A marine robotics laboratory runs swarms of floating sensor nodes in shallow lagoons. Collecting, charging and redeploying them by boat takes most of each field day. It needs a floating base station: a surface robot that holds position, moves in any direction, catches nodes in docks, carries and charges them, and relays their acoustic messages by radio. A camera must be able to face every dock. The laboratory wants five a year, the first in time for next season's trials.

Each node weighs 3.5 kg and stays afloat while carried. It is held by a neck 40 mm across, just under the surface, and takes its charge without contacts through that neck. The station works in salt water, sun and light chop, and stands on its own base ashore. Two people launch it from a small workboat. One person must be able to open it afloat without tools to reach the electronics. The laboratory's chargers are for 14.4 V batteries.

| Need | Target or limit |
|---|---|
| Nodes carried at once | 4, of 3.5 kg |
| Speed with four nodes, any heading | 0.5 m/s; each node drags 5 N |
| Steering error when catching | 80 mm to either side |
| Charging power sent to each node | 15 W |
| Endurance, thrust on for a tenth of the time, no charging | 27 h |
| Battery | 14.4 V nominal |
| Width, docks closed | 1.35 m at most |
| Draught | 0.30 m at most |
| Mass without nodes | 32 kg at most |
| Snagged line, sideways on anything that stands up | 20 N |
| Protection of the electronics | IP67 |
| Parts and making, with tooling, at five a year | €12,000 each |

**Design reasoning**

**Pushing four nodes in any direction**

1. *Force.* At 0.5 m/s the dynamic pressure is ½ × 1,025 × 0.5² = 128 Pa. A submerged hull of about 0.4 × 0.18 m with a drag coefficient of 1 takes 9 N. Thrusters and tip blocks add about 4 × 0.014 m², or 7 N, and the nodes take 4 × 5 = 20 N. I need about 36 N on every heading, plus something for docks, cage, wind and current.

2. *Thrusters.* Four ducted units of 35 N at 16 V, or about 28 N at 14.4 V, sit 451 mm from the centre on diagonal arms, each pushing across its arm. With full thrust both ways the worst heading is along a diagonal, where only two push: 56 N. On every heading some units run backwards. If reverse thrust is only half, the turning moments must still balance, and 4 × 14 × 0.707 = 40 N remain along the main axes. Three units at 120° give 42 N even with full reverse thrust, and leave three gaps for four docks. The thrusters are bought whole, with flooded motors, so no shaft seal has to be developed.

**One dry tub, with buoyancy far out**

3. *Plan form.* A round hull stands in the middle, with arms on the diagonals and docks between them. Twin hulls would be steadier, but leave only two open ends for four docks.

4. *Hull.* Two 3 mm ASA shells are vacuum-formed, bonded at their flanges and bolted under the deck. Carbon laminate would be lighter, but needs hand lay-up for every shell. The price aim decides for formed sheet on simple tools.

5. *Deck and floats.* An 8 mm phenolic laminate deck carries the floats and thrusters, and is bolted through the hull's flange to the docks. Each thrust line lies 113 mm below its underside and twists the arm with 35 × 0.113 = 4 N m, so three M6 bolts spread the load at each tip. Under each arm lie a foam float of about 1.6 litres and a tip block of about 0.5. This buoyancy far from the centre resists heel. Steel sleeves carry the bolt loads past the foam.

6. *Underside.* The acoustic modem hangs below the keel, where the hull shades no bearing. A printed PA12 cage round it, 338 mm across, is the foot ashore. Its skid leaves 15 mm under the modem.

**Catching a neck and keeping it**

7. *Mouth.* Acetal prongs open at 29° to each side, to about 230 mm at the tips. A 40 mm neck may be (230 − 40) / 2 = 95 mm off line. Straight parallel prongs would need steering to a few millimetres.

8. *Shutter.* Two aluminium arms, above and below the prongs, close behind the neck. It pushes 124 mm from the pivot, so 5 N asks 0.62 N m. A waterproof servo gives 1.0 N m rated and 2.9 stalled. A printed frame holds its case about 45 mm above the expected waterline, and an 8 mm stainless shaft runs down to the arms in acetal bushes. A servo at prong level would live under water. A zinc anode protects the arms.

9. *Charging.* Each printed resin cradle holds three 6 W coils and their drivers, cast in epoxy.

**A camera on the lid**

10. *Pan.* Four docks at 90° need 270° of travel. A servo with 180° of travel on the axis would face only three, so a 48:32 belt stretches it to 270°. That leaves 1.0 / 1.5 = 0.67 N m rated. About 1.4 kg within a 50 mm radius, brought to 90°/s in 0.2 s, needs under 0.03 N m. Two 15 mm bore bearings, 38 mm apart, carry the spindle.

11. *Mast.* It stands on the hatch, so that the camera is central and equally far from each dock. Four legs go to the aluminium ring, not to the acrylic lid. A 20 N snag at the top gland, 382 mm above the ring, gives 7.6 N m. Over opposite feet 483 mm apart that is 16 N, plus 5 N of weight. At the slotted section, 21 × 133 / 14.7 = 190 MPa, against about 205 MPa yield for 316 stainless. This ignores the other two legs. Sheet of 1.5 mm would reach 340 MPa, so the legs are 2 mm.

12. *Hatch.* Ring, lid and mast swing up as one. A quarter-turn latch squeezes a hollow sponge seal by 4 mm. A ring of screws would seal as well but needs tools. Two 50 N gas springs hold the hatch at 51°: 100 N × 0.164 m = 16 N m, against an estimated 5 N m of weight. The clear opening is 410 mm and the electronics shelf is 376 mm across.

**Power and leads**

13. *Energy.* Electronics take 46 W. A thruster draws 240 W at 35 N; as power goes with thrust to the 1.5, its 13 N share of the 36 N takes 54 W. Four, for a tenth of the time, add 22 W. Two 14.4 V, 50 Ah packs hold 1,440 Wh: 1,440 / 68 = 21 h. With all docks charging, 96 W more, it is under 9 h.

14. *Wiring.* Each pack has its own fuse, followed by an 80 A main fuse. One outside stop switch cuts thrust, servos and charging. Cables enter through M16 glands and sockets on flat bosses. The mast cable hangs in a loop, so that the hatch can open. The shelf carries the computer, a satellite receiver for holding position and a mesh router for the radio link, whose whip antenna stands outside the hull.

**How five a year are made**

- Hull shells: vacuum-formed, then routed and drilled.
- Lid ring and coaming: milled from aluminium plate, with no casting pattern.
- Deck, lid, floats and tip blocks: routed from sheet or board.
- Thruster mounts, deck strips, mast legs, hatch lugs, shutter arms, battery clamp, backing plate and shelf: laser-cut; the legs are also bent.
- Prongs, carriers and pan plate: milled acetal. Antenna bracket: milled aluminium.
- Shafts, bushes, bearing holder, latch housing, shelf posts, camera tube and its caps: turned. Float sleeves: sawn tube.
- Power board: etched and assembled to order.
- Servo frames, battery tray, modem cage, camera holder, latch handle and dog: printed PA12. Cradles: printed resin.
- Bought: thrusters, servos, gas springs, belt and pulleys, bearings, packs, camera, modem and electronic modules.

**Assembly and service**

1. Fit modem, cage and battery tray to the tub; bond on the upper hull with its coaming.
2. Build the docks on the bench and screw them under the flange.
3. Lower the deck over the hull; add floats, tip blocks and thrusters.
4. Fit glands, switches and antenna.
5. Lower the packs, clamp them, then fit and plug in the wired shelf.
6. Pin on the hatch, join its springs, and screw on the finished mast.
7. Float, trim and calibrate.

The shelf lifts out by two finger holes once its plugs are pulled and four screws are out. The packs lie beneath it.

**Check against the brief**

- Four nodes: met, one in each dock, towed afloat.
- 0.5 m/s: not shown; about 36 N needed, 40 to 56 N expected at 14.4 V, but only 28 N at 12 V with half reverse thrust. Stronger thrusters must be chosen, then tested.
- Steering error: met, 95 mm.
- Charging: 3 × 6 = 18 W sent, met; what the node receives is to be tested.
- Camera facing every dock: not shown, with no spare travel at the ends; a servo specified for over 180° must be chosen.
- 27 h: missed at full speed with four nodes, 21 h from new, fully drained packs. It takes packs of over 27 × 68 = 1,836 Wh, or less draw; to be tested.
- 14.4 V: met.
- Width: met, 1.20 m over the prongs. Shutters in mid-swing reach 1.45 m.
- Draught: 0.265 m if it floats 35 mm below the deck's top; to be tested.
- Mass: estimated at 25 kg. It may come nearer 29 kg; to be weighed.
- 20 N snag: not shown for the mast's legs, at 190 of 205 MPa on an estimated weight; 2.5 mm sheet would bring 122 MPa. The mast's other joints, the servo frames and the whip antenna's wall mounting are to be tested.
- IP67: to be tested.
- Opening without tools: met; lifting takes about 29 N at the handle.
- Price: not costed; a priced parts list must come before release. Formed ASA, plate and sheet work, printing and bought thrusters serve it.
- Salt water and sun: not shown; corrosion and the heat in the closed hull have to be worked out.
- Next season's trials: no schedule yet; delivery times must be asked for.
- Holding position and relaying messages: to be tested.

These weak spots stay open. With the hatch open and packs and shelf out, the craft has hardly any reserve afloat, so packs are charged through the jack and changed ashore. The servo holds a node with only 8 N continuously; its pull in chop is still to be calculated. A shutter's tip bears an estimated 50 N. The mast is no handle: whoever lifts the craft by it can bend its legs and drop about 29 kg. Safe lifting by hand is still missed. Before release, each of the four eye bolts at the arm tips must get a rope handle, too short to reach a thruster, and a trial lift ashore must show that the arms bear it. A loop 280 mm round would reach 140 mm, and round the arm's edge a thruster is about 160 mm away; the rope and its fastening in the eye have to be worked out. The model still lacks these rope handles.

design.py (build123d, millimetres) builds the pieces and their assembly, and ends with product, the parts list, where each made piece names the folder of its shop programs. Its other words: bodies: what moves as one, the first standing still; joins: how the copies of a body hold; joints: a tree, each at 0 in the pose drawn; stops: copies that meet at the end of a range; loops: pins that close a linkage; couples: gears, screws, belts and cables; cables: drawn only; order: each copy with the way it comes from, and how far; show: about six seconds of the product at work; yearly: how many are made in a year; spec: the ratings, loads, sizes and flows of such a product; drives: what moves each axis; tools: tool points with their payload; balances: it walks, flies, swims or balances. Part 1 of 4:

FILE: design.py
"""A floating base station with four thrusters, four docks for sensor nodes and a panning camera."""

import functools
import math

from build123d import *


DECK_Z = 300  # the deck's top above the floor; all heights below are counted from it
QUARTERS = (0, 90, 180, 270)
DIAGONALS = (45, 135, 225, 315)
CLEAR = {3: 3.4, 4: 4.5, 5: 5.5, 6: 6.6}  # clearance holes
PITCH = {3: 0.5, 4: 0.7, 5: 0.8, 6: 1.0, 6.35: 0.706, 10: 1.5, 16: 1.5, 18: 1.0, 20: 1.5}
PILOT = {2.9: 2.3, 3.5: 2.8}  # for tapping screws
LEAD_IN = 0.5
EDGE_BREAK = 0.3  # on the hatch's cut edges that a hand meets
FLAT_L = 8  # flats for set screws

DECK_T, DECK_R, DECK_BORE_R = 8, 333, 287
ARM_W, ARM_R, ARM_BLEND = 120, 451, 100  # ARM_R: to the centre of the round tip
CELL_AF, CELL_PITCH, CELL_CORNER, CELL_MARGIN, CELL_FROM_R = 20.5, 25.4, 2.2, 12, 305
TIP_BOLTS = [(485, -30), (485, 30)]  # along and across an arm
ROOT_BOLT_R = 314
STRIP_R, STRIP_W, STRIP_T, STRIP_BOLTS = 319, 15, 2, (0, -20, -26)  # bolts: degrees from a dock's axis

WALL = 3
FLANGE_TOP = -DECK_T
FLANGE_BOTTOM = FLANGE_TOP - 2 * WALL
FLANGE_R, LOBE_R, LOBE_ANGLE, EAR_R = 300, 327, 29, 12
HULL_TOP, HATCH_R = 100, 208.3
HULL_SIDE = [(268, HULL_TOP, 8), (281, 14, 8), (285, 8, 8), (285.6, FLANGE_TOP, 1)]  # radius, height, blend
BOSS_DRAFT, BOSS_EDGE, BOSS_CORNER = 3, 7, 9
NARROW_BOSS, WIDE_BOSS = (279, 42), (275, 128)  # face from the centre at the top, width
WIDE_BOSSES = (0, 90, 270)
PORT_D = 16.2  # for M16 x 1.5 glands and sockets
UPPER_PORT, LOWER_PORT, WIDE_PORT = 77, 53, 74
SERVICE_PORT = 42  # the rear boss's lower row
FRONT_PORTS, REAR_PORTS = (-35, 35), (-3, -36)  # across the boss
TUB_R, TUB_BOTTOM, TUB_DRAFT, TUB_CORNER = 205, -215, 4, 50
TUB_FLOOR = TUB_BOTTOM + WALL
MODEM_D, MODEM_H = 42, 60  # under the middle of the keel, where the hull shades no bearing
GUARD_R, GUARD_HOOP, GUARD_BAR, GUARD_LEGS = 162, (14, 10), 12, 6  # an open cage round it, deep under water, which is the foot ashore
GUARD_SEAT = [(152, -219), (169, -213.5)]  # the underside of the ring that cups the tub's stiff corner
SKID_D, SKID_T, SKID_Z = 64, 8, 2 - DECK_Z  # takes stones under the modem, and leaves it room to come out

# Hatch: ring, lid and mast swing up as one on a hinge, and the handle opposite draws them down
COAMING_EDGE_R, COAMING_FLANGE = 255, 102.5  # the frame under the ring; it reaches the hull's stiff shoulder
COAMING_R, COAMING_T, COAMING_SKIRT, COAMING_TOP = 208, 3, 95, 112.5  # its wall stands in the hull's opening
CORD_R, CORD_W, CORD_T, CORD_CORNER, CORD_WALL = COAMING_R - COAMING_T / 2, 14, 12, 5, 1.5  # a hollow sponge D, so soft that about 100 N squeeze it by 4
LID_R, LID_TOP, LID_T, LID_GAP = 206, 131, 6, 3
LID_BED, LEDGE_R, LEDGE_T = 2, 196, 2.5  # the lid lies on the ring's ledge, in a bed of sealant that lets it grow in the sun
LID_Z = LID_TOP - LID_T
LEDGE_TOP = LID_Z - LID_BED
LEDGE_Z = LEDGE_TOP - LEDGE_T
LID_SPACER_D, LID_SPACERS = 8, 6  # they keep the bed's thickness while it cures
RING_R, RING_BORE_R, RING_RIB_R, RING_Z, RING_FLAT_R, RING_EDGE_Z, RING_EDGE = 250, LID_R + LID_GAP, 214.5, 113, 222, 127.5, 6
SEAM_R, SEAM_ANGLE, SEAM_W, SEAM_Z = 228, 17, 1.5, 128.5  # the seam round the hinge is engraved
SEAT_X, SEAT_Z, SEAT_CORNER = 221, 127.5, 3.5  # flats for the legs' feet
HINGE_X, HINGE_Y, HINGE_Z, HINGE_T, HINGE_PLAY = 246, 40, 108, 8, 0.3
HINGE_PIN, HINGE_PIN_L, KNUCKLE_X, KNUCKLE_BEVEL = 4, 16, (226, 250), 2.5
LUG_SCREWS, STAY_SCREWS, LUG_THREAD = (-24, -12), (-21, -12), 8.5  # along x from the pins of hinge and stays
# Two gas springs under the ring stay the hatch: they lift it from 16 degrees on, hold it open with 16 N m against the 5 of its weight, and stop it at 51 degrees.
# Afloat, it then heels the craft by 3.5 degrees. The packs are charged through the jack, and changed ashore.
STAY_X, STAY_Y, STAY_Z, STAY_NEWTONS = 80, 228, 109.5, 50  # the tube's eye is at -x on the ring, the rod's at +x on the coaming
STAY_D, STAY_ROD, STAY_LENGTH, STAY_STROKE = 12, 4, 256, 100
EYE_D, EYE_W, EYE_L, STAY_PIN, STAY_PIN_L, STAY_PIN_THREAD = 8, 4, 12, 4, 5, 6
LATCH_X, LATCH_TURN = -185, 90
HANDLE_R, HANDLE_L, HANDLE_TOP, HOUSING_TOP = 17, 43, 146, 135
HOUSING_END, HOUSING_THREAD, HOUSING_FLATS, HORN_H = 110, 20, 18, 3.5
HOUSING_SEAL, HOUSING_WASHER, HOUSING_NUT, LATCH_ROOM = (24, 2), (28, 1), (24, 3), 30
LATCH_BORE, LATCH_LEAD_IN, LATCH_PLAY = 12, 0.8, 0.3
LATCH_SEAL, LATCH_SEAL_Z, SEAL_GROOVE = (9, 2), 128, (2.7, 1.5)  # groove: width and depth for a cord of 2
LATCH_ENDS, LATCH_SHOULDER, LATCH_THREAD, LATCH_FLATS = (69, 143), 106, 10, 8  # two nuts set the dog 3 up or down, and with it the seal's squeeze
LATCH_PIN, LATCH_PIN_L, HANDLE_PIN_L, HANDLE_PIN_Z = 3, 18, 30, 139.5
DOG_HUB, DOG_R, DOG_T, DOG_ANGLES, DOG_RAMP = 22, 31, 10, (160, 190, 205), 18  # angles: the ramp's start, its top, the flat's end

# Floats
FLOAT_T, FLOAT_PROUD, FLOAT_INNER_R, FLOAT_EDGE, DOCK_GAP = 30, 3, 225, 5, 96
FLOAT_BOTTOM = -DECK_T - FLOAT_T
BLOCK_L, BLOCK_T = 160, 32
BLOCK_BOTTOM = FLOAT_BOTTOM - BLOCK_T
SLEEVE_D, SLEEVE_WALL = 10, 1.5
WASHER_T, WASHER_D = 1.6, 18  # a large washer lies wherever a sleeve ends on plastic; the M6 bolts take 3 N m
WASHER_SEAT = WASHER_D + 0.5
CELL_ROW = CELL_PITCH * math.sin(math.radians(60))
CABLE_CELL = (ARM_R - 4.5 * CELL_PITCH, -CELL_ROW)  # the opening that a thruster's cable drops through

# Thrusters: inlet toward +z, foot toward +x
MOUNT_T, FOOT_X, FOOT_SQUARE, FOOT_THREAD = 6, 52, 19, 8
MOUNT_BOTTOM = BLOCK_BOTTOM + 1
MOUNT_TOP, THRUSTER_Z = MOUNT_BOTTOM + MOUNT_T, MOUNT_BOTTOM - FOOT_X
THROAT_R, NOZZLE_R, INLET_Z, OUTLET_Z, GUARD_T = 39, 48, 32, -34, 3
HUB_D, BASE_Z, BASE_FACE = 36, 9, 16
STRUT_R = 43.4
BEARING_TUBE, TUBE_END, THRUSTER_SHAFT, BUSH_D = 10, -7, 5, 7
STATOR_L, BELL_D, BELL_END, PROP_END = 12, 34, -12, -15
PROP_R, PROP_PITCH = 38, 70
MOTOR_LEAD, CABLE_D = (0, 11), 6  # the docks' cables are as thick
COLLAR_Z = BASE_FACE + 1.1

# Servo, standard size with 48 x 10 lugs and a 25-tooth spline: output down on the origin, lugs on z = 0
SERVO_L, SERVO_W, SERVO_X, SERVO_UP, SERVO_DOWN, LUG_T = 41, 20, -10, 22, -19, 2.5
SERVO_HOLES = [(SERVO_X + x, y) for x in (-24, 24) for y in (-5, 5)]
SPLINE_D, SPLINE_TOP, SPLINE_END = 5.9, -20.5, -24.5
SERVO_LEAD = (SERVO_X + SERVO_L / 2 + 3, 0, 17)
SERVO_SEAMS = (-4, 14)  # between the three shells of the case

# Docks, along +x
PRONG_TOP, PRONG_T, PRONG_W, PRONG_ANGLE, PRONG_TIP, PRONG_ROOT = -64, 12, 13, 29, 596, 306  # faced to its thickness, which sets the shutter's end play
PRONG_BOTTOM = PRONG_TOP - PRONG_T
PRONG_BACK = [(PRONG_ROOT, 33), (366, 37), (420, 54)]  # its outer edge, from the root
PRONG_SCREWS = [(316, 24), (339, 23), (350, 14)]
NECK_X, NECK_R, CRADLE_R, CRADLE_H = 430, 20, 32, 36
CRADLE_TOP = PRONG_TOP - PRONG_T / 2 + CRADLE_H / 2
CRADLE_SCREWS, CRADLE_TAB, CRADLE_WALL = [(403, -37), (403, 37)], 6, 2
COIL, COIL_R, COIL_ANGLES, POTTING_T = (3.6, 16, 22), 25, (138, 180, 222), 7
DRIVER, DRIVERS = (24, 16, 6), [(384, y) for y in (17, 0, -17)]  # each is potted behind its coil
WELL_X, WELL_W, WELL_FLOOR = (370, 398), 54, PRONG_TOP + CRADLE_WALL
INLET_X, INLET_Y, INLET_W, CABLE_Z = 388, -49, 12, PRONG_TOP + 6  # the cable's jacket lies 22 long in the potting
CLIP_Y, CLIP_W, CLIP_T, CLIP_REACH = -57, 9, 1.2, 12
CARRIER_X, CARRIER_NOSE, CARRIER_W, CARRIER_PAD = 280, 366, 76, 308
CARRIER_SCREWS = [(294, -28), (294, 28)]
DOCK_BOLT_THREAD = 17
PIVOT, PIVOT_D, PIVOT_BORE, PIVOT_BUSH_D, PIVOT_BUSH_FLANGE = (492, -124), 8, 8.2, 11, 4.6
SHUTTER_L, SHUTTER_T, SHUTTER_HUB, SHUTTER_ROOT, SHUTTER_TIP = 233, 5, 13, 12, 5
SHUTTER_CRANK = (40, 85, 18)  # from, to, offset toward the cradle
SHUTTER_KNEE, SHUTTER_HOOK = 170, 15  # the tip is hooked by so many degrees, so that a neck on the plain prong's end slides in
SHUT, SWING, OPEN_DOCK = 99.5, 123, 2  # at its stop a shutter leaves a seated neck half a millimetre, so the servo rests
SHUTTER_GAP = PIVOT_BUSH_FLANGE + 0.4
SHUTTER_Z = (PRONG_TOP + SHUTTER_GAP, PRONG_BOTTOM - SHUTTER_GAP - SHUTTER_T)  # undersides of the two arms
STOP_R, STOP_ANGLE, STOP_D, STOP_L = 20, 170, 6, 32
LUG_R, LUG_ANGLE, CROSS_PIN, CROSS_PIN_L = 24, 35, 2.5, 24
ANODE_D, ANODE_T, ANODE_THREAD = 20, 10, 7.5  # zinc on the shaft's lower end; the cross pins bond the arms to it
SERVO_SEAT, FRAME_X, FRAME_W, FRAME_BAR, FRAME_ANGLE = 29, (-42, 22), 26, -30, -30
FRAME_SCREWS = [(-36, -7), (-36, 7)]
LEAD_PLUG, LEAD_PLUG_L = (-80, -17, 22), 26  # where the servo's lead plugs into a dock's cable
COUPLER_R, COUPLER_SCREW_Z, SHAFT_TOP, SHAFT_FLAT_X, SET_SCREW_L = 8.5, -7, 0, 3.2, 5

# Mast
PLATE_TOP, PLATE_T, PLATE_ARM, PLATE_W = 181, 8, 93, 58  # faced to its thickness, which sets the circlip's play
PLATE_BOTTOM = PLATE_TOP - PLATE_T
WINDOW_R, SERVO_ARM = 66.5, 225
LEG_T, LEG_W, LEG_SLOT, LEG_BEND_R = 2, 52, 30, 2
LEG_START, LEG_KNEE, LEG_ANKLE, LEG_SLOT_FROM = 78.5, 95, 232.5, 14
LEG_TINE = (LEG_W + LEG_SLOT) / 4
LEG_TOP_SCREWS, LEG_FOOT_SCREWS = [(85.5, -18), (85.5, 18)], [(241.5, -LEG_TINE), (241.5, LEG_TINE)]
LEG_SLOPE = math.degrees(math.atan2(PLATE_BOTTOM - LEG_T - SEAT_Z, LEG_ANKLE - LEG_KNEE))
BEARING, INNER_RING = (15, 24, 5), 17.9  # 6802
BEARING_SEAT = BEARING[1] - 0.08  # a press fit in acetal; the spindle's shoulder and circlip keep both bearings in
HOLDER_D, HOLDER_TOP, HOLDER_T = 58, 145, 10
SPACER_R, SPACER_D, SPACER_HEAD = 23.5, 8, (7.5, 6)
LOWER_BEARING_Z = HOLDER_TOP - 2 - BEARING[2]
BELT_PITCH, BELT_W, BELT_Z, SERVO_TEETH, SPINDLE_TEETH = 3, 9, 149, 48, 32  # 255-3M
PULLEY_HUB, PULLEY_TOP, PULLEY_SCREW_Z, PAN_SLEEVE_L = 24, 171.5, 165, 4.4
SPINDLE_D, SPINDLE_FLAT, CIRCLIP_GROOVE = BEARING[0] - 0.02, 6.8, 14.3
SPINDLE_FLANGE, SPINDLE_TOP, SPINDLE_END, SPINDLE_SCREW_R = 44, 189, 134.5, 15.5
TUBE_D, TUBE_WALL, TUBE_Z, TUBE_L, TUBE_SEAT = 100, 3, 196, 280, 95.2
TUBE_RELIEF, RELIEF_L, TUBE_TAPER = 96.4, 6.5, 15  # the O-ring passes the screw holes free, and is then squeezed by a taper
CAP_D, CAP_T, CAP_SPIGOT, CAP_SCREW, CAP_GROOVE = 101, 8, 16, 4, (10, 13.4, 91)  # groove: from, to, diameter
CAP_EDGES, CAP_THREAD = (1, 3), 9.5
CAP_HOLLOW_D, CAP_HOLLOW_Z = 70, 3  # lightens the top cap
CAMERA_Z, CAMERA_TILT, CAMERA_W, CAMERA_LOCK = 334, 7, 38, -36
UPRIGHT_Y, UPRIGHT_W, UPRIGHT_T = 34, 28, 6
HOLDER_SCREWS, HOLDER_THREAD = [(0, -14), (0, 14)], 12

# Whip antenna; its bracket is drawn on the face of the rear boss
WHIP, WHIP_D, WHIP_Z = (-131, 307), 20, (55, 114, 248, 271)
CLAMP_Z, CLAMP_T, CLAMP_D, CLAMP_SLIT, CLAMP_EAR, CLAMP_EAR_W, CLAMP_FOOT = 85, 20, 32, 5.5, 25, 20, 17
CLAMP_SCREWS = (-48, -26)
BACKING, BACKING_T = (10, 55, 36, 92), 3  # inside the boss, from and to across it and in height

# Inside the hull
PACK, PACK_Y, TRAY_TOP = (250, 80, 75), 62, -201
PACK_TOP = TRAY_TOP + PACK[2]
PACK_SCREWS, PACK_CLAMP_T, PACK_PAD, PACK_PAD_Y = [(-70, 0), (70, 0)], 3, (110, 16, 5), 78
PACK_CLAMP_Z = PACK_TOP + 0.7 * PACK_PAD[2]
POSTS, POST_D, POST_FOOT = [(x, y) for x in (-62, 62) for y in (-116, 116)], 12, -197
SHELF_R, SHELF_T, SHELF_TOP = 188, 2, -20
NOTCH_R, NOTCH_ANGLE, NOTCH_D = 176, 208, 30  # open to the rim, so that the shelf lifts off the leads from below
FINGER_HOLES, FINGER_D = [(-72, 78), (140, -62)], 25
FAN_PLACE, FAN, FAN_T, FAN_BORE, FAN_HOLES = (135, 0), 80, 15, 76, 71.5  # blows down along the wet tub
STANDOFF_H = 8
BOARD, BOARD_T = (140, 96), 1.6
# Bought units on the shelf: place, size, spacing of their M3 feet
UNITS = {
    "Computer": ((-112, 0), (115, 111, 48), (95, 90)),
    "Computer converter": ((-45, -76), (54, 32, 20), (44, 0)),
    "Camera converter": ((14, -76), (54, 32, 20), (44, 0)),
    "Servo converter": ((73, -76), (54, 32, 20), (44, 0)),
    "Contactor": ((22, -124), (44, 34, 38), (34, 0)),
    "Main fuse": ((-72, -146), (56, 22, 20), (44, 0)),
    "Shunt": ((-27, -124), (44, 16, 14), (32, 0)),
    "Fuse block": ((0, -164), (84, 26, 18), (72, 0)),
    "Feed fuses": ((66, -146), (36, 22, 24), (26, 0)),
    "Pack socket": ((-98, -74), (40, 30, 12), (32, 0)),
    "Charge diode": ((-125, 74), (44, 22, 12), (34, 0)),
    "Inertial unit": ((58, 76), (36, 36, 13), (26, 0)),
}
COMPASS_POST = 100  # lifts the inertial unit out of the field of the power leads
PACK_PLUG, PLUG_Y, PLUG_DEPTH = (21, 10, 26), 7, 8  # XT90
LINE_PLUG_L = 20
# Boards on standoffs: place, size, spacing of their holes
CARDS = {
    "Power board": ((23, 0), BOARD, (BOARD[0] - 8, BOARD[1] - 8)),
    "Router": ((0, 136), (104, 70), (96, 62)),
    "Satellite receiver": ((-8, 75), (70, 43), (62, 35)),
}
CONTROLLER, CONTROLLER_R = (24, 45, 10), 162
PATCH, PATCH_POST = (135, 66), 100
STUB, STUB_Z, SMA, SMA_L = (38, 22), 9.6, 6.35, 6  # on the router: an SMA socket, 1/4-36
PROBE = (0, -134)
# Sockets of the power board
SOCKETS = {
    "battery": (-54, -41), "power": (-41, -41), "computer": (-27, -41), "camera": (-13, -41), "servo supply": (17, -41), "contactor": (30, -41), "stop": (41, -41),
    "charging": (53, -41), "6 V": (19.5, 41), "pan": (0, 41), "shunt": (-58, -8), "leak": (-58, 30), "usb": (-45, 12),
    **{f"dock {k + 1}": (42, -10 + 14 * k) for k in range(4)},
    **{f"thruster {k + 1}": (-55 + 10 * k, 41) for k in range(4)},
}


# ---------------------------------------------------------------- features
UP = (Align.CENTER, Align.CENTER, Align.MIN)
CENTRE = [(0, 0)]


def polar(r, angle, about=(0, 0)):
    return about[0] + r * math.cos(math.radians(angle)), about[1] + r * math.sin(math.radians(angle))


def turn(point, angle, about=(0, 0)):
    return polar(point[1], angle + 90, polar(point[0], angle, about))


def grid(spacing, about=(0, 0)):
    return sorted({(about[0] + i * spacing[0] / 2, about[1] + j * spacing[1] / 2) for i in (-1, 1) for j in (-1, 1)})


def rod(d, z0, z1, at=CENTRE, mode=Mode.ADD):
    with Locations(*[(x, y, min(z0, z1)) for x, y in at]):
        Cylinder(d / 2, abs(z1 - z0), align=UP, mode=mode)


def bore(d, z0, z1, at=CENTRE):
    rod(d, z0, z1, at, Mode.SUBTRACT)


def block(x0, x1, y0, y1, z0, z1, mode=Mode.ADD):
    with Locations((x0, y0, z0)):
        Box(x1 - x0, y1 - y0, z1 - z0, align=Align.MIN, mode=mode)


def cross_bore(d, start, way, depth, mode=Mode.SUBTRACT):
    with Locations(Plane(start, z_dir=way)):
        Cylinder(d / 2, depth, align=UP, mode=mode)


def tapped(d, start, way, depth):
    """A blind thread, with its tap drill two pitches deeper."""
    cross_bore(d, start, way, depth)
    cross_bore(d - PITCH[d], start, way, depth + 2 * PITCH[d])


def countersink(d, z, at, way=1):
    """For an ISO 10642 head that is flush with the face at z, which looks along way."""
    with Locations(*[Plane((x, y, z), z_dir=(0, 0, -way)) for x, y in at]):
        Cone(1.12 * d, d / 2, 0.62 * d, align=UP, mode=Mode.SUBTRACT)


def outline(points, plane=Plane.XY):
    """A sketch through corners; a third number rounds that corner."""
    with BuildSketch() as sketch:
        with BuildLine():
            Polyline(*[p[:2] for p in points], close=True)
        make_face()
        for x, y, radius in [p for p in points if len(p) == 3]:
            fillet(sketch.vertices().sort_by_distance((x, y, 0))[0], radius)
    face = sketch.face()
    return plane * (face if face.normal_at().Z > 0 else -face)


def spin(points, mode=Mode.ADD):
    """Revolves (radius, height) corners about z."""
    revolve(outline(points, Plane.XZ), Axis.Z, mode=mode)


def prism(sketch, z0, z1, mode=Mode.ADD):
    extrude(Pos(0, 0, z0) * sketch, z1 - z0, dir=(0, 0, 1), mode=mode)


def slab(length, width, corner, at=(0, 0)):
    return outline([(at[0] + i * length / 2, at[1] + j * width / 2, corner) for i, j in ((-1, -1), (1, -1), (1, 1), (-1, 1))])


def hexagon(across_flats):
    return outline([polar(across_flats / math.sqrt(3), 60 * k) for k in range(6)])


def sector(r, a0, a1, about=(0, 0)):
    """A fan that covers all within r between two angles."""
    return outline([about, *[polar(1.5 * r, a0 + (a1 - a0) * k / 4, about) for k in range(5)]])


def inward(points, by):
    """The line that runs at a distance to the right of these corners, with the blends that go with it."""
    ways = [(Vector(b[:2]) - Vector(a[:2])).normalized() for a, b in zip(points, points[1:])]
    moved = []
    for point, a, b in zip(points, [ways[0], *ways], [*ways, ways[-1]]):
        shift = Vector(a.Y + b.Y, -a.X - b.X) * (by / (1 + a.dot(b)))
        moved.append((point[0] + shift.X, point[1] + shift.Y, *[r + (by if a.cross(b).Z > 0 else -by) for r in point[2:]]))
    return moved


def honeycomb(field, across_flats, pitch, corner, about, reach):
    """Hexagonal openings with round corners, in rows along x, cut short by the field that their corners' centres keep to."""
    row, cells = pitch * math.sin(math.radians(60)), []
    core = Rot(0, 0, 30) * hexagon(across_flats - 2 * corner)
    for j in range(-reach, reach + 1):
        for i in range(-reach, reach + 1):
            kept = field.intersect(Pos(about[0] + (i + j % 2 / 2) * pitch, about[1] + j * row) * core)
            cells += [f for f in (kept.faces() if kept else []) if f.area > core.area / 25]
    return [f.outer_wire().offset_2d(corner) for f in cells]


def circles(d, at):
    return [Wire.make_circle(d / 2, Plane((x, y, 0))) for x, y in at]


# ---------------------------------------------------------------- hull
@functools.cache
def flange_outline():
    with BuildSketch() as sketch:
        Circle(LOBE_R)
        add([sector(LOBE_R, a + LOBE_ANGLE, a + 90 - LOBE_ANGLE) for a in QUARTERS], mode=Mode.SUBTRACT)
        Circle(FLANGE_R)
        with PolarLocations(ROOT_BOLT_R - 20, 4, 45):
            SlotCenterToCenter(40, 2 * EAR_R)
        corners = [v for v in sketch.vertices() if abs(Vector(v).length - FLANGE_R) < 0.01 or abs(Vector(v).length - LOBE_R) < 0.01]
        fillet([v for v in corners if min(abs(v.X), abs(v.Y)) > 1], 8)
    return sketch.sketch


STRIP_HOLES = [polar(STRIP_R, a) for a in STRIP_BOLTS]
FLANGE_BOLTS = [turn(p, a) for a in QUARTERS for p in (*STRIP_HOLES, polar(ROOT_BOLT_R, 45))]
FLANGE_SCREWS = [turn(p, a) for a in QUARTERS for p in CARRIER_SCREWS]


def on_boss(angle, across, height):
    """A place on a boss's outer face, with z pointing out of it."""
    face = (NARROW_BOSS if angle in DIAGONALS else WIDE_BOSS)[0] + (HULL_TOP - height) * math.tan(math.radians(BOSS_DRAFT))
    return Rot(0, 0, angle) * Location(Plane((face, across, height), x_dir=(0, 1, 0), z_dir=(1, 0, math.tan(math.radians(BOSS_DRAFT)))))


THRUSTER_PORTS = [on_boss(a, 0, UPPER_PORT) for a in DIAGONALS]
DOCK_PORTS = [on_boss(315, 0, LOWER_PORT), on_boss(45, 0, LOWER_PORT), on_boss(225, 0, LOWER_PORT), on_boss(270, FRONT_PORTS[1], WIDE_PORT)]
CHARGE_PORT, MAST_PORT = on_boss(135, 0, LOWER_PORT), on_boss(270, FRONT_PORTS[0], WIDE_PORT)
WHIP_PORT, SWITCH_PORT = (on_boss(90, y, WIDE_PORT) for y in REAR_PORTS)
VENT_PORT, POWER_PORT = (on_boss(90, y, SERVICE_PORT) for y in REAR_PORTS)
GLAND_PORTS = [*THRUSTER_PORTS, *DOCK_PORTS, WHIP_PORT]
PORTS = [*GLAND_PORTS, CHARGE_PORT, MAST_PORT, SWITCH_PORT, POWER_PORT, VENT_PORT]
CLAMP_PORTS = [on_boss(90, -x, CLAMP_Z) for x in CLAMP_SCREWS]
FORM_R = LOBE_R + 20


def boss(size, inset):
    """The bosses run down to the foot, so that the shell leaves its mould."""
    flare = (HULL_TOP - FLANGE_BOTTOM) * math.tan(math.radians(BOSS_DRAFT))
    with BuildPart() as part:
        loft([Pos(0, 0, z) * slab(2 * (50 + more - inset), size[1] + 2 * (more - inset), BOSS_CORNER + more - inset, (size[0] - 50, 0))
              for z, more in ((HULL_TOP - inset - 1, (inset + 1) * flare / (HULL_TOP - FLANGE_BOTTOM)), (FLANGE_BOTTOM, flare))], ruled=True)
        fillet(part.faces().sort_by(Axis.Z)[-1].edges(), BOSS_EDGE - inset)
    return part.part


@functools.cache
def hull_form(inset):
    """All that lies under the upper hull's outer face, or under a face so far inside it."""
    with BuildPart() as part:
        spin([*inward([(0, HULL_TOP), *HULL_SIDE, (FORM_R, FLANGE_TOP)], inset), (FORM_R, -30), (0, -30)])
        add([Rot(0, 0, a) * boss(NARROW_BOSS, inset) for a in DIAGONALS])
        add([Rot(0, 0, a) * boss(WIDE_BOSS, inset) for a in WIDE_BOSSES])
    return part.part


@functools.cache
def tub_form(inset):
    """All that lies over the tub's outer face, or over a face so far inside it."""
    foot = TUB_R - (FLANGE_BOTTOM - TUB_BOTTOM) * math.tan(math.radians(TUB_DRAFT))
    with BuildPart() as part:
        spin([*inward([(FORM_R, FLANGE_BOTTOM), (TUB_R, FLANGE_BOTTOM, 8), (foot, TUB_BOTTOM, TUB_CORNER), (0, TUB_BOTTOM)], inset), (0, 10), (FORM_R, 10)])
    return part.part


def make_upper_hull():
    with BuildPart() as part:
        prism(flange_outline(), FLANGE_BOTTOM, HULL_TOP + 1)
        add(hull_form(0), mode=Mode.INTERSECT)
        add(hull_form(WALL), mode=Mode.SUBTRACT)
        bore(2 * HATCH_R, HULL_TOP - 10, HULL_TOP + 1)
        bore(CLEAR[6], FLANGE_BOTTOM, FLANGE_TOP, FLANGE_BOLTS)
        bore(CLEAR[5], FLANGE_BOTTOM, FLANGE_TOP, FLANGE_SCREWS)
        with Locations(*PORTS):
            Cylinder(PORT_D / 2, 4 * WALL, mode=Mode.SUBTRACT)
        with Locations(*CLAMP_PORTS):
            Cylinder(CLEAR[5] / 2, 4 * WALL, mode=Mode.SUBTRACT)
    return part.part


def make_tub():
    with BuildPart() as part:
        prism(flange_outline(), TUB_BOTTOM - 1, 0)
        add(tub_form(0), mode=Mode.INTERSECT)
        add(tub_form(WALL), mode=Mode.SUBTRACT)
        bore(CLEAR[6], FLANGE_BOTTOM, FLANGE_TOP, FLANGE_BOLTS)
        bore(CLEAR[5], FLANGE_BOTTOM, FLANGE_TOP, FLANGE_SCREWS)
        bore(PORT_D, TUB_BOTTOM, TUB_FLOOR)
    return part.part


def make_modem_guard():
    (width, height), ((inner, low), (outer, high)) = GUARD_HOOP, GUARD_SEAT
    skid, seat = Vector(SKID_D / 2 - GUARD_BAR / 2, 0, SKID_Z + SKID_T / 2), Vector(GUARD_R - 3, 0, low - 2)
    with BuildPart() as brace:
        cross_bore(GUARD_BAR - 1, skid, seat - skid, (seat - skid).length + 2, Mode.ADD)
        split(bisect_by=Plane.XY.offset(SKID_Z))
    with BuildPart() as part:
        spin([(inner, low), (outer, high), (outer, high + GUARD_BAR), (inner, high + GUARD_BAR)])
        spin([(GUARD_R + x * width / 2, z - DECK_Z, 2) for x, z in ((-1, 0), (1, 0), (1, height), (-1, height))])
        rod(GUARD_BAR, height / 2 - DECK_Z, high + 2, [polar(GUARD_R, 360 * k / GUARD_LEGS) for k in range(GUARD_LEGS)])
        rod(SKID_D, SKID_Z, SKID_Z + SKID_T)
        add([Rot(0, 0, 360 * k / GUARD_LEGS) * brace.part for k in range(0, GUARD_LEGS, 2)])
        add(tub_form(0), mode=Mode.SUBTRACT)
    return part.part


# ---------------------------------------------------------------- hatch
SIDES = (-1, 1)
RING_SCREWS = [turn(p, a) for a in DIAGONALS for p in LEG_FOOT_SCREWS]
RING_PROFILE = [(RING_BORE_R, LID_TOP), (RING_FLAT_R, LID_TOP), (RING_R, RING_EDGE_Z, RING_EDGE), (RING_R, RING_Z + EDGE_BREAK), (RING_R - EDGE_BREAK, RING_Z),
                (RING_RIB_R, RING_Z), (RING_RIB_R, LEDGE_Z), (LEDGE_R, LEDGE_Z), (LEDGE_R, LEDGE_TOP), (RING_BORE_R, LEDGE_TOP)]
COAMING_BORE_R = COAMING_R - COAMING_T
COAMING_PROFILE = [(COAMING_BORE_R, COAMING_SKIRT), (COAMING_R, COAMING_SKIRT), (COAMING_R, HULL_TOP), (COAMING_EDGE_R, HULL_TOP), (COAMING_EDGE_R, COAMING_FLANGE - EDGE_BREAK),
                   (COAMING_EDGE_R - EDGE_BREAK, COAMING_FLANGE), (COAMING_R, COAMING_FLANGE), (COAMING_R, COAMING_TOP), (COAMING_BORE_R, COAMING_TOP)]
KNUCKLE_Y, LUG_Y = HINGE_Y + HINGE_T / 2, HINGE_Y - HINGE_PLAY - HINGE_T / 2
STAY_FACE = STAY_Y - STAY_PIN_L / 2  # the shoulder screws seat on it
STAY_LUG_Y = STAY_FACE - HINGE_T / 2
LUG_HOLES = [(x0 + x, side * y) for x0, y, screws in ((HINGE_X, LUG_Y, LUG_SCREWS), (-STAY_X, STAY_LUG_Y, STAY_SCREWS)) for side in SIDES for x in screws]
LID_SPACER_SPOTS = [polar((LEDGE_R + LID_R) / 2, 360 * (k + 0.5) / LID_SPACERS) for k in range(LID_SPACERS)]


def coaming_posts():
    """The hinge's two knuckles, and a foot for each stay."""
    back, front = KNUCKLE_X
    return [slab(length, HINGE_T, 0.5, (x, side * y)) for length, x, y in ((front - back, (back + front) / 2, KNUCKLE_Y), (EYE_L, STAY_X, STAY_LUG_Y)) for side in SIDES]


def make_coaming():
    """Its rim is faced flat, and its knuckles stand true to the rim."""
    front = KNUCKLE_X[1]
    with BuildPart() as part:
        spin(COAMING_PROFILE)
        for post in coaming_posts():
            prism(post, COAMING_FLANGE, COAMING_TOP)
        bevel = outline([(front - KNUCKLE_BEVEL, COAMING_TOP), (front, COAMING_TOP - KNUCKLE_BEVEL), (front, COAMING_TOP)], Plane.XZ)
        extrude(bevel, HINGE_Y + HINGE_T, both=True, mode=Mode.SUBTRACT)  # clears the ring as it swings
        for side in SIDES:
            cross_bore(HINGE_PIN, (HINGE_X, side * HINGE_Y, HINGE_Z), (0, side, 0), HINGE_T)
            cross_bore(3, (STAY_X, side * STAY_FACE, STAY_Z), (0, -side, 0), HINGE_T)
    return part.part


def lug_outline(pin_z, screws):
    """About the pin, with y up; it hangs under the ring."""
    foot, top, back = HINGE_Z - pin_z, RING_Z - pin_z, screws[0] - 5
    with BuildSketch() as sketch:
        add(outline([(back, foot, 1), (0, foot), (0, top), (back, top)]))
        Circle(COAMING_TOP - pin_z)
    return sketch.sketch


def lug(pin_z, screws, eye):
    prism(lug_outline(pin_z, screws), -HINGE_T / 2, HINGE_T / 2)
    bore(eye, -HINGE_T, HINGE_T)
    for x in screws:
        cross_bore(CLEAR[4], (x, -HINGE_T, 0), (0, 1, 0), 2 * HINGE_T)


def make_hinge_lug():
    with BuildPart() as part:
        lug(HINGE_Z, LUG_SCREWS, HINGE_PIN + 0.1)
    return part.part


def make_stay_lug():
    with BuildPart() as part:
        lug(STAY_Z, STAY_SCREWS, 3)
    return part.part


STAY_TUBE_END, STAY_GUIDE, STAY_PISTON = STAY_LENGTH - STAY_STROKE - EYE_L - 5, 12, 8
STAY_TRAVEL = STAY_LENGTH - 2 * STAY_X


def hatch_swing():
    """The angle at which the stays reach their full length."""
    rod_arm, tube_arm = (math.hypot(HINGE_X - x, STAY_Z - HINGE_Z) for x in (STAY_X, -STAY_X))
    rod_rise, tube_rise = (math.asin((STAY_Z - HINGE_Z) / arm) for arm in (rod_arm, tube_arm))
    return round(math.degrees(math.acos((rod_arm ** 2 + tube_arm ** 2 - STAY_LENGTH ** 2) / (2 * rod_arm * tube_arm)) + rod_rise - tube_rise), 2)


def stay_eye(way):
    """About y on the origin, with its shank along x or against it."""
    cross_bore(EYE_D, (0, -EYE_W / 2, 0), (0, 1, 0), EYE_W, Mode.ADD)
    block(min(0, way * EYE_L), max(0, way * EYE_L), -EYE_W / 2, EYE_W / 2, -3, 3)
    cross_bore(STAY_PIN + 0.1, (0, -EYE_W, 0), (0, 1, 0), 2 * EYE_W)


def make_stay_tube():
    with BuildPart() as part:
        stay_eye(1)
        cross_bore(STAY_D, (EYE_L, 0, 0), (1, 0, 0), STAY_TUBE_END - EYE_L, Mode.ADD)
        cross_bore(STAY_D - 2, (STAY_TUBE_END - STAY_GUIDE, 0, 0), (-1, 0, 0), STAY_STROKE + STAY_PISTON)
        cross_bore(STAY_ROD + 0.1, (STAY_TUBE_END, 0, 0), (-1, 0, 0), STAY_GUIDE)
    return part.part


def make_stay_rod():
    piston = STAY_TUBE_END - STAY_GUIDE - STAY_LENGTH
    with BuildPart() as part:
        stay_eye(-1)
        cross_bore(STAY_ROD, (piston, 0, 0), (1, 0, 0), 0.5 - EYE_L - piston, Mode.ADD)
        cross_bore(STAY_D - 2.1, (piston, 0, 0), (-1, 0, 0), STAY_PISTON, Mode.ADD)
    return part.part


def make_stay_screw():
    top = STAY_PIN_L + 3
    with BuildPart() as part:
        spin([(0, -STAY_PIN_THREAD), (1.2, -STAY_PIN_THREAD), (1.5, 0.3 - STAY_PIN_THREAD), (1.5, 0), (STAY_PIN / 2, 0), (STAY_PIN / 2, STAY_PIN_L), (3, STAY_PIN_L), (3, top), (0, top)])
        prism(hexagon(2), top - 2, top, Mode.SUBTRACT)
    return part.part


def make_lid_cord():
    with BuildPart() as part:
        for inset, mode in ((0, Mode.ADD), (CORD_WALL, Mode.SUBTRACT)):
            half, top, bottom, corner = CORD_W / 2 - inset, LEDGE_Z - inset, LEDGE_Z - CORD_T + inset, CORD_CORNER - inset
            spin([(CORD_R - half, top), (CORD_R + half, top), (CORD_R + half, bottom, corner), (CORD_R - half, bottom, corner)], mode)
    return part.part


def double_d(d, flats, at=(0, 0)):
    """A circle with a flat on either side of x."""
    with BuildSketch() as sketch:
        with Locations(at):
            Circle(d / 2)
            Rectangle(2 * d, flats, mode=Mode.INTERSECT)
    return sketch.sketch


def latch_hole():
    return double_d(HOUSING_THREAD + 0.3, HOUSING_FLATS + 0.3, (LATCH_X, 0))


def make_lid():
    with BuildPart() as part:
        rod(2 * LID_R, LID_Z, LID_TOP)
        prism(latch_hole(), LID_Z, LID_TOP, Mode.SUBTRACT)
    return part.part


def make_lid_spacer():
    with BuildPart() as part:
        rod(LID_SPACER_D, LEDGE_TOP, LID_Z)
    return part.part


def make_lid_sealant():
    with BuildPart() as part:
        spin([(LEDGE_R, LEDGE_TOP), (RING_BORE_R, LEDGE_TOP), (RING_BORE_R, LID_TOP), (LID_R, LID_TOP), (LID_R, LID_Z), (LEDGE_R, LID_Z)])
        bore(LID_SPACER_D, LEDGE_TOP, LID_Z, LID_SPACER_SPOTS)
        bore(LATCH_ROOM, LEDGE_TOP, LID_Z, [(LATCH_X, 0)])
    return part.part


CHANNEL_R, CHANNEL_W, CHANNEL_DEPTH = 234, 25, 11  # lightens the ring from below and houses the stays, but for the legs' feet and the lugs
CHANNELS = [(14, 34), (56, 108.5), (119.5, 124), (146, 214), (236, 240.5), (251.5, 304), (326, 346)]


def ring_channel(start, end):
    with BuildSketch() as sketch:
        SlotArc(Edge.make_circle(CHANNEL_R, start_angle=start, end_angle=end), CHANNEL_W)
    return sketch.sketch


def ring_seat():
    return slab(50, LEG_W + 6, SEAT_CORNER, (SEAT_X + 25, 0))


def ring_seam():
    with BuildSketch() as sketch:
        SlotArc(Edge.make_circle(SEAM_R, start_angle=-SEAM_ANGLE, end_angle=SEAM_ANGLE), SEAM_W)
        with PolarLocations((SEAM_R + RING_R) / 2, 2, -SEAM_ANGLE, 2 * SEAM_ANGLE, endpoint=True):
            Rectangle(RING_R - SEAM_R, SEAM_W)
    return sketch.sketch


def make_lid_ring():
    with BuildPart() as part:
        spin(RING_PROFILE)
        bore(LATCH_ROOM, LEDGE_Z, LEDGE_TOP, [(LATCH_X, 0)])
        for ends in CHANNELS:
            prism(ring_channel(*ends), RING_Z, RING_Z + CHANNEL_DEPTH, Mode.SUBTRACT)
        for a in DIAGONALS:
            prism(Rot(0, 0, a) * ring_seat(), SEAT_Z, LID_TOP, Mode.SUBTRACT)
        prism(ring_seam(), SEAM_Z, LID_TOP, Mode.SUBTRACT)
        bore(5, RING_Z, LID_TOP, RING_SCREWS)
        for p in LUG_HOLES:
            tapped(4, (*p, RING_Z), (0, 0, 1), LUG_THREAD)
    return part.part


def make_latch_handle():
    with BuildPart() as part:
        with BuildSketch(Plane.XY.offset(HOUSING_TOP)):
            with BuildLine():
                ThreePointArc(polar(HANDLE_R, 82), (-HANDLE_R, 0), polar(HANDLE_R, -82))
                FilletPolyline(polar(HANDLE_R, -82), (HANDLE_L, -11.1), (HANDLE_L, 11.1), polar(HANDLE_R, 82), radius=4)
            make_face()
        extrude(amount=HANDLE_TOP - HOUSING_TOP)
        chamfer(part.faces().sort_by(Axis.Z)[-1].edges(), 1.5)
        for x in (23, 33):
            prism(slab(4, 13, 1.9, (x, 0)), HANDLE_TOP - 3, HANDLE_TOP, Mode.SUBTRACT)  # finger grooves
        bore(LATCH_BORE + 0.2, HOUSING_TOP, LATCH_ENDS[1] + LATCH_PLAY)
        cross_bore(LATCH_PIN, (0, -2 * HANDLE_R, HANDLE_PIN_Z), (0, 1, 0), 4 * HANDLE_R)
    return part.part


LATCH_R, LATCH_MOUTH = LATCH_BORE / 2 - 0.05, LATCH_LEAD_IN / math.tan(math.radians(30))
LATCH_GROOVE = (LATCH_SEAL_Z - SEAL_GROOVE[0] / 2, LATCH_SEAL_Z + SEAL_GROOVE[0] / 2)
LATCH_PIN_Z, HORN_FACE = HOUSING_END + HORN_H - LATCH_PLAY - LATCH_PIN / 2, LATCH_PIN / 2 + 0.02
HOUSING_GROOVE = [(sum(HOUSING_SEAL) + side * SEAL_GROOVE[0]) / 2 for side in SIDES]
HOUSING_OUTSIDE = [(HOUSING_THREAD / 2 - 1, HOUSING_END), (HOUSING_THREAD / 2, HOUSING_END + 1), (HOUSING_THREAD / 2, LID_TOP), (HANDLE_R, LID_TOP), (HANDLE_R, HOUSING_TOP)]
LATCH_SHANK = [(LATCH_THREAD / 2 - 1, LATCH_ENDS[0]), (LATCH_THREAD / 2, LATCH_ENDS[0] + 1), (LATCH_THREAD / 2, LATCH_SHOULDER),
               (LATCH_R - LEAD_IN, LATCH_SHOULDER), (LATCH_R, LATCH_SHOULDER + LEAD_IN)]
LATCH_THREAD_END, HOUSING_THREAD_END = LATCH_SHOULDER - 2.5, LID_Z + 2


def make_latch_housing():
    """It carries the spindle in a long bore, clamps the lid whatever its thickness, and stops the quarter turn with two horns."""
    (inner, outer), r = HOUSING_GROOVE, HOUSING_THREAD / 2
    with BuildPart() as part:
        spin([*HOUSING_OUTSIDE, (LATCH_BORE / 2 + LATCH_LEAD_IN, HOUSING_TOP), (LATCH_BORE / 2, HOUSING_TOP - LATCH_MOUTH), (LATCH_BORE / 2, HOUSING_END)])
        spin([(inner, LID_TOP), (outer, LID_TOP), (outer, LID_TOP + SEAL_GROOVE[1]), (inner, LID_TOP + SEAL_GROOVE[1])], Mode.SUBTRACT)
        for flat in (-r - 1, HOUSING_FLATS / 2):
            block(-r, r, flat, flat + r + 1 - HOUSING_FLATS / 2, HOUSING_END, LID_TOP, Mode.SUBTRACT)
        block(-r, HORN_FACE, -HORN_FACE, r, HOUSING_END, HOUSING_END + HORN_H, Mode.SUBTRACT)
        block(-HORN_FACE, r, -r, HORN_FACE, HOUSING_END, HOUSING_END + HORN_H, Mode.SUBTRACT)
    return part.part


def make_latch_spindle():
    (end, top), (low, high), r = LATCH_ENDS, LATCH_GROOVE, LATCH_THREAD / 2
    with BuildPart() as part:
        spin([(0, end), *LATCH_SHANK, (LATCH_R, top - LEAD_IN), (LATCH_R - LEAD_IN, top), (0, top)])
        spin([(LATCH_SEAL[0] / 2, low), (LATCH_BORE, low), (LATCH_BORE, high), (LATCH_SEAL[0] / 2, high)], Mode.SUBTRACT)
        for flat in (-r - 1, LATCH_FLATS / 2):
            block(-r, r, flat, flat + r + 1 - LATCH_FLATS / 2, end, LATCH_THREAD_END, Mode.SUBTRACT)
        for z in (LATCH_PIN_Z, HANDLE_PIN_Z):
            cross_bore(LATCH_PIN, (0, -LATCH_BORE, z), (0, 1, 0), 2 * LATCH_BORE)
    return part.part


def make_latch_dog():
    """Its ramp runs under the coaming's skirt and draws the lid down. It is free 15 degrees before the open stop, and then passes the skirt by 6."""
    (start, top, end), bottom = DOG_ANGLES, COAMING_SKIRT - DOG_T
    with BuildPart() as part:
        prism(outline([(0, 0), polar(DOG_HUB / 2 - 1, start - 60), polar(DOG_R, start), polar(2 * DOG_R, (start + end) / 2), polar(DOG_R, end), polar(DOG_HUB / 2 - 1, end + 60)]), bottom, COAMING_SKIRT)
        rod(2 * DOG_R, bottom, COAMING_SKIRT, mode=Mode.INTERSECT)
        split(bisect_by=Plane(Pos(0, 0, COAMING_SKIRT) * Rot(0, 0, top) * Rot(DOG_RAMP, 0, 0)), keep=Keep.BOTTOM)
        rod(DOG_HUB, bottom, COAMING_SKIRT)
        prism(double_d(LATCH_THREAD + 0.3, LATCH_FLATS + 0.3), bottom, COAMING_SKIRT, Mode.SUBTRACT)
    return part.part


# ---------------------------------------------------------------- deck and floats
@functools.cache
def deck_outline(more=0):
    with BuildSketch() as sketch:
        Circle(DECK_R + more)
        for a in DIAGONALS[:2]:
            SlotCenterToCenter(2 * ARM_R, ARM_W + 2 * more, rotation=a)
        fillet([v for v in sketch.vertices() if abs(Vector(v).length - DECK_R - more) < 0.01 and min(abs(v.X), abs(v.Y)) > 1], ARM_BLEND - more)
    return sketch.sketch


ARM_BOLTS = [(ARM_R, 0), *TIP_BOLTS]
FLOAT_BOLTS = [(ROOT_BOLT_R, 0), *[polar(STRIP_R, 45 + a) for a in STRIP_BOLTS[1:]]]
DECK_BOLTS = FLANGE_BOLTS + [turn(p, a) for a in DIAGONALS for p in ARM_BOLTS]
HEAD_ROOM = 10.5  # the carriers' screws come out through the deck

@functools.cache
def deck_cells():
    """The openings of the arm along +x."""
    with BuildSketch() as field:
        add(Rot(0, 0, -45) * deck_outline(-CELL_MARGIN - CELL_CORNER))
        add(sector(ARM_R + ARM_W, -16, 16), mode=Mode.INTERSECT)
        Circle(CELL_FROM_R + CELL_CORNER, mode=Mode.SUBTRACT)
        for spots, island in (([(ARM_R, 0)], 14), (TIP_BOLTS, 8), (FLOAT_BOLTS[:1], 11)):
            with Locations(*spots):
                Circle(island + CELL_CORNER, mode=Mode.SUBTRACT)
    return honeycomb(field.sketch, CELL_AF, CELL_PITCH, CELL_CORNER, (ARM_R - 2 * CELL_PITCH, 0), 5)


def make_deck():
    openings = [Rot(0, 0, a) * cell for a in DIAGONALS for cell in deck_cells()]
    with BuildPart() as part:
        holes = circles(2 * DECK_BORE_R, CENTRE) + circles(CLEAR[6], DECK_BOLTS) + circles(HEAD_ROOM, FLANGE_SCREWS)
        prism(Face(deck_outline().face().outer_wire(), holes + openings), -DECK_T, 0)
    return part.part


def strip_outline():
    with BuildSketch() as sketch:
        SlotArc(Edge.make_circle(STRIP_R, start_angle=STRIP_BOLTS[-1], end_angle=STRIP_BOLTS[0]), STRIP_W)
        with Locations(*STRIP_HOLES):
            Circle(CLEAR[6] / 2, mode=Mode.SUBTRACT)
    return sketch.sketch


def make_deck_strip():
    with BuildPart() as part:
        prism(strip_outline(), 0, STRIP_T)
    return part.part


@functools.cache
def float_outline():
    with BuildSketch() as sketch:
        add(deck_outline(FLOAT_PROUD))
        with Locations((DOCK_GAP / 2, DOCK_GAP / 2)):
            Rectangle(ARM_R, ARM_R, align=Align.MIN, mode=Mode.INTERSECT)
        Circle(FLOAT_INNER_R, mode=Mode.SUBTRACT)
        fillet([v for v in sketch.vertices() if min(v.X, v.Y) < DOCK_GAP / 2 + 0.01], 7)
    return Rot(0, 0, -45) * sketch.sketch


@functools.cache
def float_rebate():
    return Rot(0, 0, -45) * Face(flange_outline().face().outer_wire().offset_2d(1))


WASHER_SEATS = ((ARM_BOLTS, -DECK_T), (FLOAT_BOLTS, FLANGE_BOTTOM))


def make_float():
    with BuildPart() as part:
        prism(float_outline(), FLOAT_BOTTOM, -DECK_T)
        fillet(part.faces().sort_by(Axis.Z)[0].edges(), FLOAT_EDGE)
        fillet(part.faces().sort_by(Axis.Z)[-1].edges(), FLOAT_PROUD)
        prism(float_rebate(), FLANGE_BOTTOM, 0, Mode.SUBTRACT)
        bore(SLEEVE_D + 0.2, FLOAT_BOTTOM, 0, ARM_BOLTS + FLOAT_BOLTS + [CABLE_CELL])
        for spots, face in WASHER_SEATS:
            bore(WASHER_SEAT, face - WASHER_T, 0, spots)
    return part.part


def block_outline():
    width = ARM_W + 2 * FLOAT_PROUD
    with BuildSketch() as sketch:
        with Locations((ARM_R + (width - BLOCK_L) / 2, 0)):
            SlotOverall(BLOCK_L, width)
    return sketch.sketch


def mount_outline():
    x, y = TIP_BOLTS[1]
    return outline([(ARM_R - 19, -16, 8), (x + 9, -y - 15, 9), (x + 9, y + 15, 9), (ARM_R - 19, 16, 8)])


def mount_pocket():
    return Face(mount_outline().outer_wire().offset_2d(0.5))


def make_tip_block():
    with BuildPart() as part:
        prism(block_outline(), BLOCK_BOTTOM, FLOAT_BOTTOM)
        fillet(part.faces().sort_by(Axis.Z)[0].edges(), FLOAT_EDGE)
        prism(mount_pocket(), BLOCK_BOTTOM, MOUNT_TOP, Mode.SUBTRACT)
        bore(SLEEVE_D + 0.2, BLOCK_BOTTOM, FLOAT_BOTTOM, ARM_BOLTS)
    return part.part


def make_tube(d, wall, length):
    with BuildPart() as part:
        rod(d, 0, length)
        bore(d - 2 * wall, 0, length)
    return part.part


LONG_SLEEVE, SHORT_SLEEVE = -DECK_T - WASHER_T - MOUNT_TOP, FLANGE_BOTTOM - WASHER_T - FLOAT_BOTTOM


def make_long_sleeve():
    return make_tube(SLEEVE_D, SLEEVE_WALL, LONG_SLEEVE)


def make_short_sleeve():
    return make_tube(SLEEVE_D, SLEEVE_WALL, SHORT_SLEEVE)


# ---------------------------------------------------------------- thrusters, bought whole with their potted leads; their small screws are left out
FOOT_SCREWS = grid((FOOT_SQUARE, FOOT_SQUARE), (ARM_R, 0))


def mount_window():  # lightens the plate
    x, y = TIP_BOLTS[1]
    return outline([(x - 18, 13 - y, 4), (x + 4, 9 - y, 4), (x + 4, y - 9, 4), (x - 18, y - 13, 4)])


def make_thruster_mount():
    with BuildPart() as part:
        prism(mount_outline(), -MOUNT_T, 0)
        prism(mount_window(), -MOUNT_T, 0, Mode.SUBTRACT)
        bore(6, -MOUNT_T, 0, ARM_BOLTS)
        bore(CLEAR[3], -MOUNT_T, 0, FOOT_SCREWS)
        countersink(3, 0, FOOT_SCREWS)
    return part.part


FOOT_THREADS = grid((FOOT_SQUARE, FOOT_SQUARE))


def make_nozzle():
    with BuildPart() as part:
        extrude(Plane.YZ.offset(THROAT_R - 6) * slab(28, 28, 4.5), FOOT_X - THROAT_R + 6)  # foot, four M3 on a 19 square
        bore(2 * THROAT_R + 2, OUTLET_Z, INLET_Z)
        spin([(THROAT_R, OUTLET_Z), (THROAT_R + 6, OUTLET_Z), (NOZZLE_R, 8, 150), (NOZZLE_R, INLET_Z, 2), (THROAT_R + 3.5, INLET_Z), (THROAT_R, 20, 25)])
        for a in DIAGONALS:
            prism(Rot(0, 0, a) * outline([(30, -4), (STRUT_R, -4), (STRUT_R, 4), (30, 4)]), BASE_FACE, INLET_Z, Mode.SUBTRACT)
        for y, z in FOOT_THREADS:
            cross_bore(3, (FOOT_X, y, z), (-1, 0, 0), FOOT_THREAD)
    return part.part


def make_thruster_base():
    with BuildPart() as strut:
        side = [(16, BASE_Z), (THROAT_R - 1, BASE_FACE), (THROAT_R + 1, BASE_FACE), (THROAT_R + 1, 26), (35, 25), (HUB_D / 2 + 0.5, BASE_FACE), (16, BASE_FACE)]
        extrude(outline(side, Plane.XZ), 2.3, both=True)
        block(THROAT_R + 0.4, STRUT_R, -4, 4, BASE_FACE, 26)
    with BuildPart() as part:
        rod(HUB_D, BASE_Z, BASE_FACE)
        rod(13, STATOR_L / 2, BASE_Z)
        rod(BEARING_TUBE, TUBE_END, BASE_Z)
        add([Rot(0, 0, a) * strut.part for a in DIAGONALS])
        bore(BUSH_D, TUBE_END, BASE_FACE)
        bore(CABLE_D, BASE_Z, BASE_FACE, [MOTOR_LEAD])
    return part.part


def guard(rim, open_r):
    """A honeycomb disc that keeps weed and fingers out."""
    with BuildSketch() as field:
        Circle(open_r - 1)
        Circle(HUB_D / 2 + 2, mode=Mode.SUBTRACT)
    return Face(Wire.make_circle(rim), honeycomb(field.sketch, 10, 11.4, 1, (0, 0), 4) + circles(HUB_D - 1, CENTRE))


def make_nose_cone():
    with BuildPart() as part:
        spin([(0, BASE_FACE), (HUB_D / 2, BASE_FACE), (HUB_D / 2, INLET_Z + 15, 11.5), (0, INLET_Z + 15)])
        bore(13, BASE_FACE, BASE_FACE + 10)  # room for the collar
        bore(6.6, BASE_FACE, INLET_Z + 15, [(0, MOTOR_LEAD[1] + 0.2)])
        prism(guard(NOZZLE_R - 2, THROAT_R + 3), INLET_Z, INLET_Z + GUARD_T)
    return part.part


def make_tail_cone():
    with BuildPart() as part:
        spin([(0, PROP_END - 1), (HUB_D / 2, PROP_END - 1), (HUB_D / 2, OUTLET_Z - 12, 8.5), (0, OUTLET_Z - 12)])
        spin([(0, PROP_END - 1), (HUB_D / 2 - 2, PROP_END - 1), (HUB_D / 2 - 2, OUTLET_Z - 10, 6.5), (0, OUTLET_Z - 10)], Mode.SUBTRACT)
        prism(guard(THROAT_R + 6, THROAT_R), OUTLET_Z - GUARD_T, OUTLET_Z)
    return part.part


@functools.cache
def make_right_propeller():
    with BuildPart() as blade:
        for r, chord, thick in ((14, 18, 3), (27, 29, 2.6), (39, 25, 2)):
            with BuildSketch(Plane((r, 0, -3), x_dir=(0, 2 * math.pi * r, PROP_PITCH), z_dir=(1, 0, 0))):
                RectangleRounded(chord, thick, 0.45 * thick)
        loft()
        rod(2 * PROP_R, PROP_END, BASE_Z, mode=Mode.INTERSECT)
    with BuildPart() as part:
        rod(BELL_D + 4, PROP_END, BASE_Z - 2)
        add([Rot(0, 0, a) * blade.part for a in (20, 140, 260)])
        bore(BELL_D, BELL_END, BASE_Z)
    return part.part


def make_left_propeller():
    with BuildPart() as part:
        add(mirror(make_right_propeller(), Plane.XZ, mode=Mode.PRIVATE))
    return part.part


def make_stator():
    with BuildPart() as part:
        with BuildSketch(Plane.XY.offset(-STATOR_L / 2)):
            Circle(13)
            Circle(11.8, mode=Mode.SUBTRACT)
            with PolarLocations(12.5, 9, 30):
                Rectangle(3, 1.6, mode=Mode.SUBTRACT)
            Circle(7)
            with PolarLocations(9.2, 9, 10):
                Rectangle(6, 4)  # wound teeth
            Circle(BEARING_TUBE / 2, mode=Mode.SUBTRACT)
        extrude(amount=STATOR_L)
    return part.part


def make_rotor():
    with BuildPart() as part:
        rod(BELL_D, BELL_END, BASE_Z - 1.5)
        bore(BELL_D - 3, BELL_END + 3, BASE_Z)
        for k in range(12):
            prism(Rot(0, 0, 30 * k) * outline([(13.5, -2.6), (15.8, -2.6), (15.8, 2.6), (13.5, 2.6)]), -STATOR_L / 2, STATOR_L / 2)  # magnets
        rod(9, BELL_END, TUBE_END - 1.1)
        rod(THRUSTER_SHAFT - 0.05, BELL_END, COLLAR_Z + 6.5)
    return part.part


def make_thruster_bush():
    with BuildPart() as part:
        spin([(THRUSTER_SHAFT / 2, -5), (BUSH_D / 2 - 0.3, -5), (BUSH_D / 2, -4.5), (BUSH_D / 2, 0), (4.75, 0), (4.75, 1), (THRUSTER_SHAFT / 2, 1)])
    return part.part


def make_collar():
    with BuildPart() as part:
        rod(10, 0, 6)
        bore(THRUSTER_SHAFT - 0.05, 0, 6)
    return part.part


# ---------------------------------------------------------------- servo
def spline(more=0):
    return outline([polar(SPLINE_D / 2 + more - 0.3 * (k % 2), 7.2 * k) for k in range(50)])


def make_servo_case():
    with BuildPart() as part:
        prism(slab(SERVO_L, SERVO_W, 2, (SERVO_X, 0)), SERVO_DOWN, SERVO_UP)
        fillet(part.faces().sort_by(Axis.Z)[-1].edges(), 1)
        for z in SERVO_SEAMS:
            block(-SERVO_L, SERVO_L, -SERVO_W, SERVO_W, z, z + 0.5, Mode.SUBTRACT)
            prism(slab(SERVO_L - 0.8, SERVO_W - 0.8, 1.6, (SERVO_X, 0)), z, z + 0.5)
        extrude(outline([(-32, SERVO_DOWN), (-24, SERVO_DOWN), (-32, SERVO_DOWN + 7)], Plane.XZ), SERVO_W, both=True, mode=Mode.SUBTRACT)
        prism(slab(55, SERVO_W - 1, 2, (SERVO_X, 0)), 0, LUG_T)
        rod(13, SPLINE_TOP + 0.5, SERVO_DOWN)
        block(SERVO_LEAD[0] - 4, SERVO_LEAD[0], -2, 2, SERVO_LEAD[2] - 2, SERVO_LEAD[2] + 2)  # lead's grommet
        bore(4.2, 0, LUG_T, SERVO_HOLES)
        bore(6.1, SPLINE_TOP, SERVO_DOWN + 8)
        bore(10.1, SERVO_DOWN + 4, SERVO_DOWN + 8)
    return part.part


def make_servo_output():
    with BuildPart() as part:
        prism(spline(), SPLINE_END, SPLINE_TOP)
        rod(6, SPLINE_TOP, SERVO_DOWN + 7.95)
        rod(10, SERVO_DOWN + 4.05, SERVO_DOWN + 7.95)
        bore(3, SPLINE_END, SPLINE_END + 6)
    return part.part
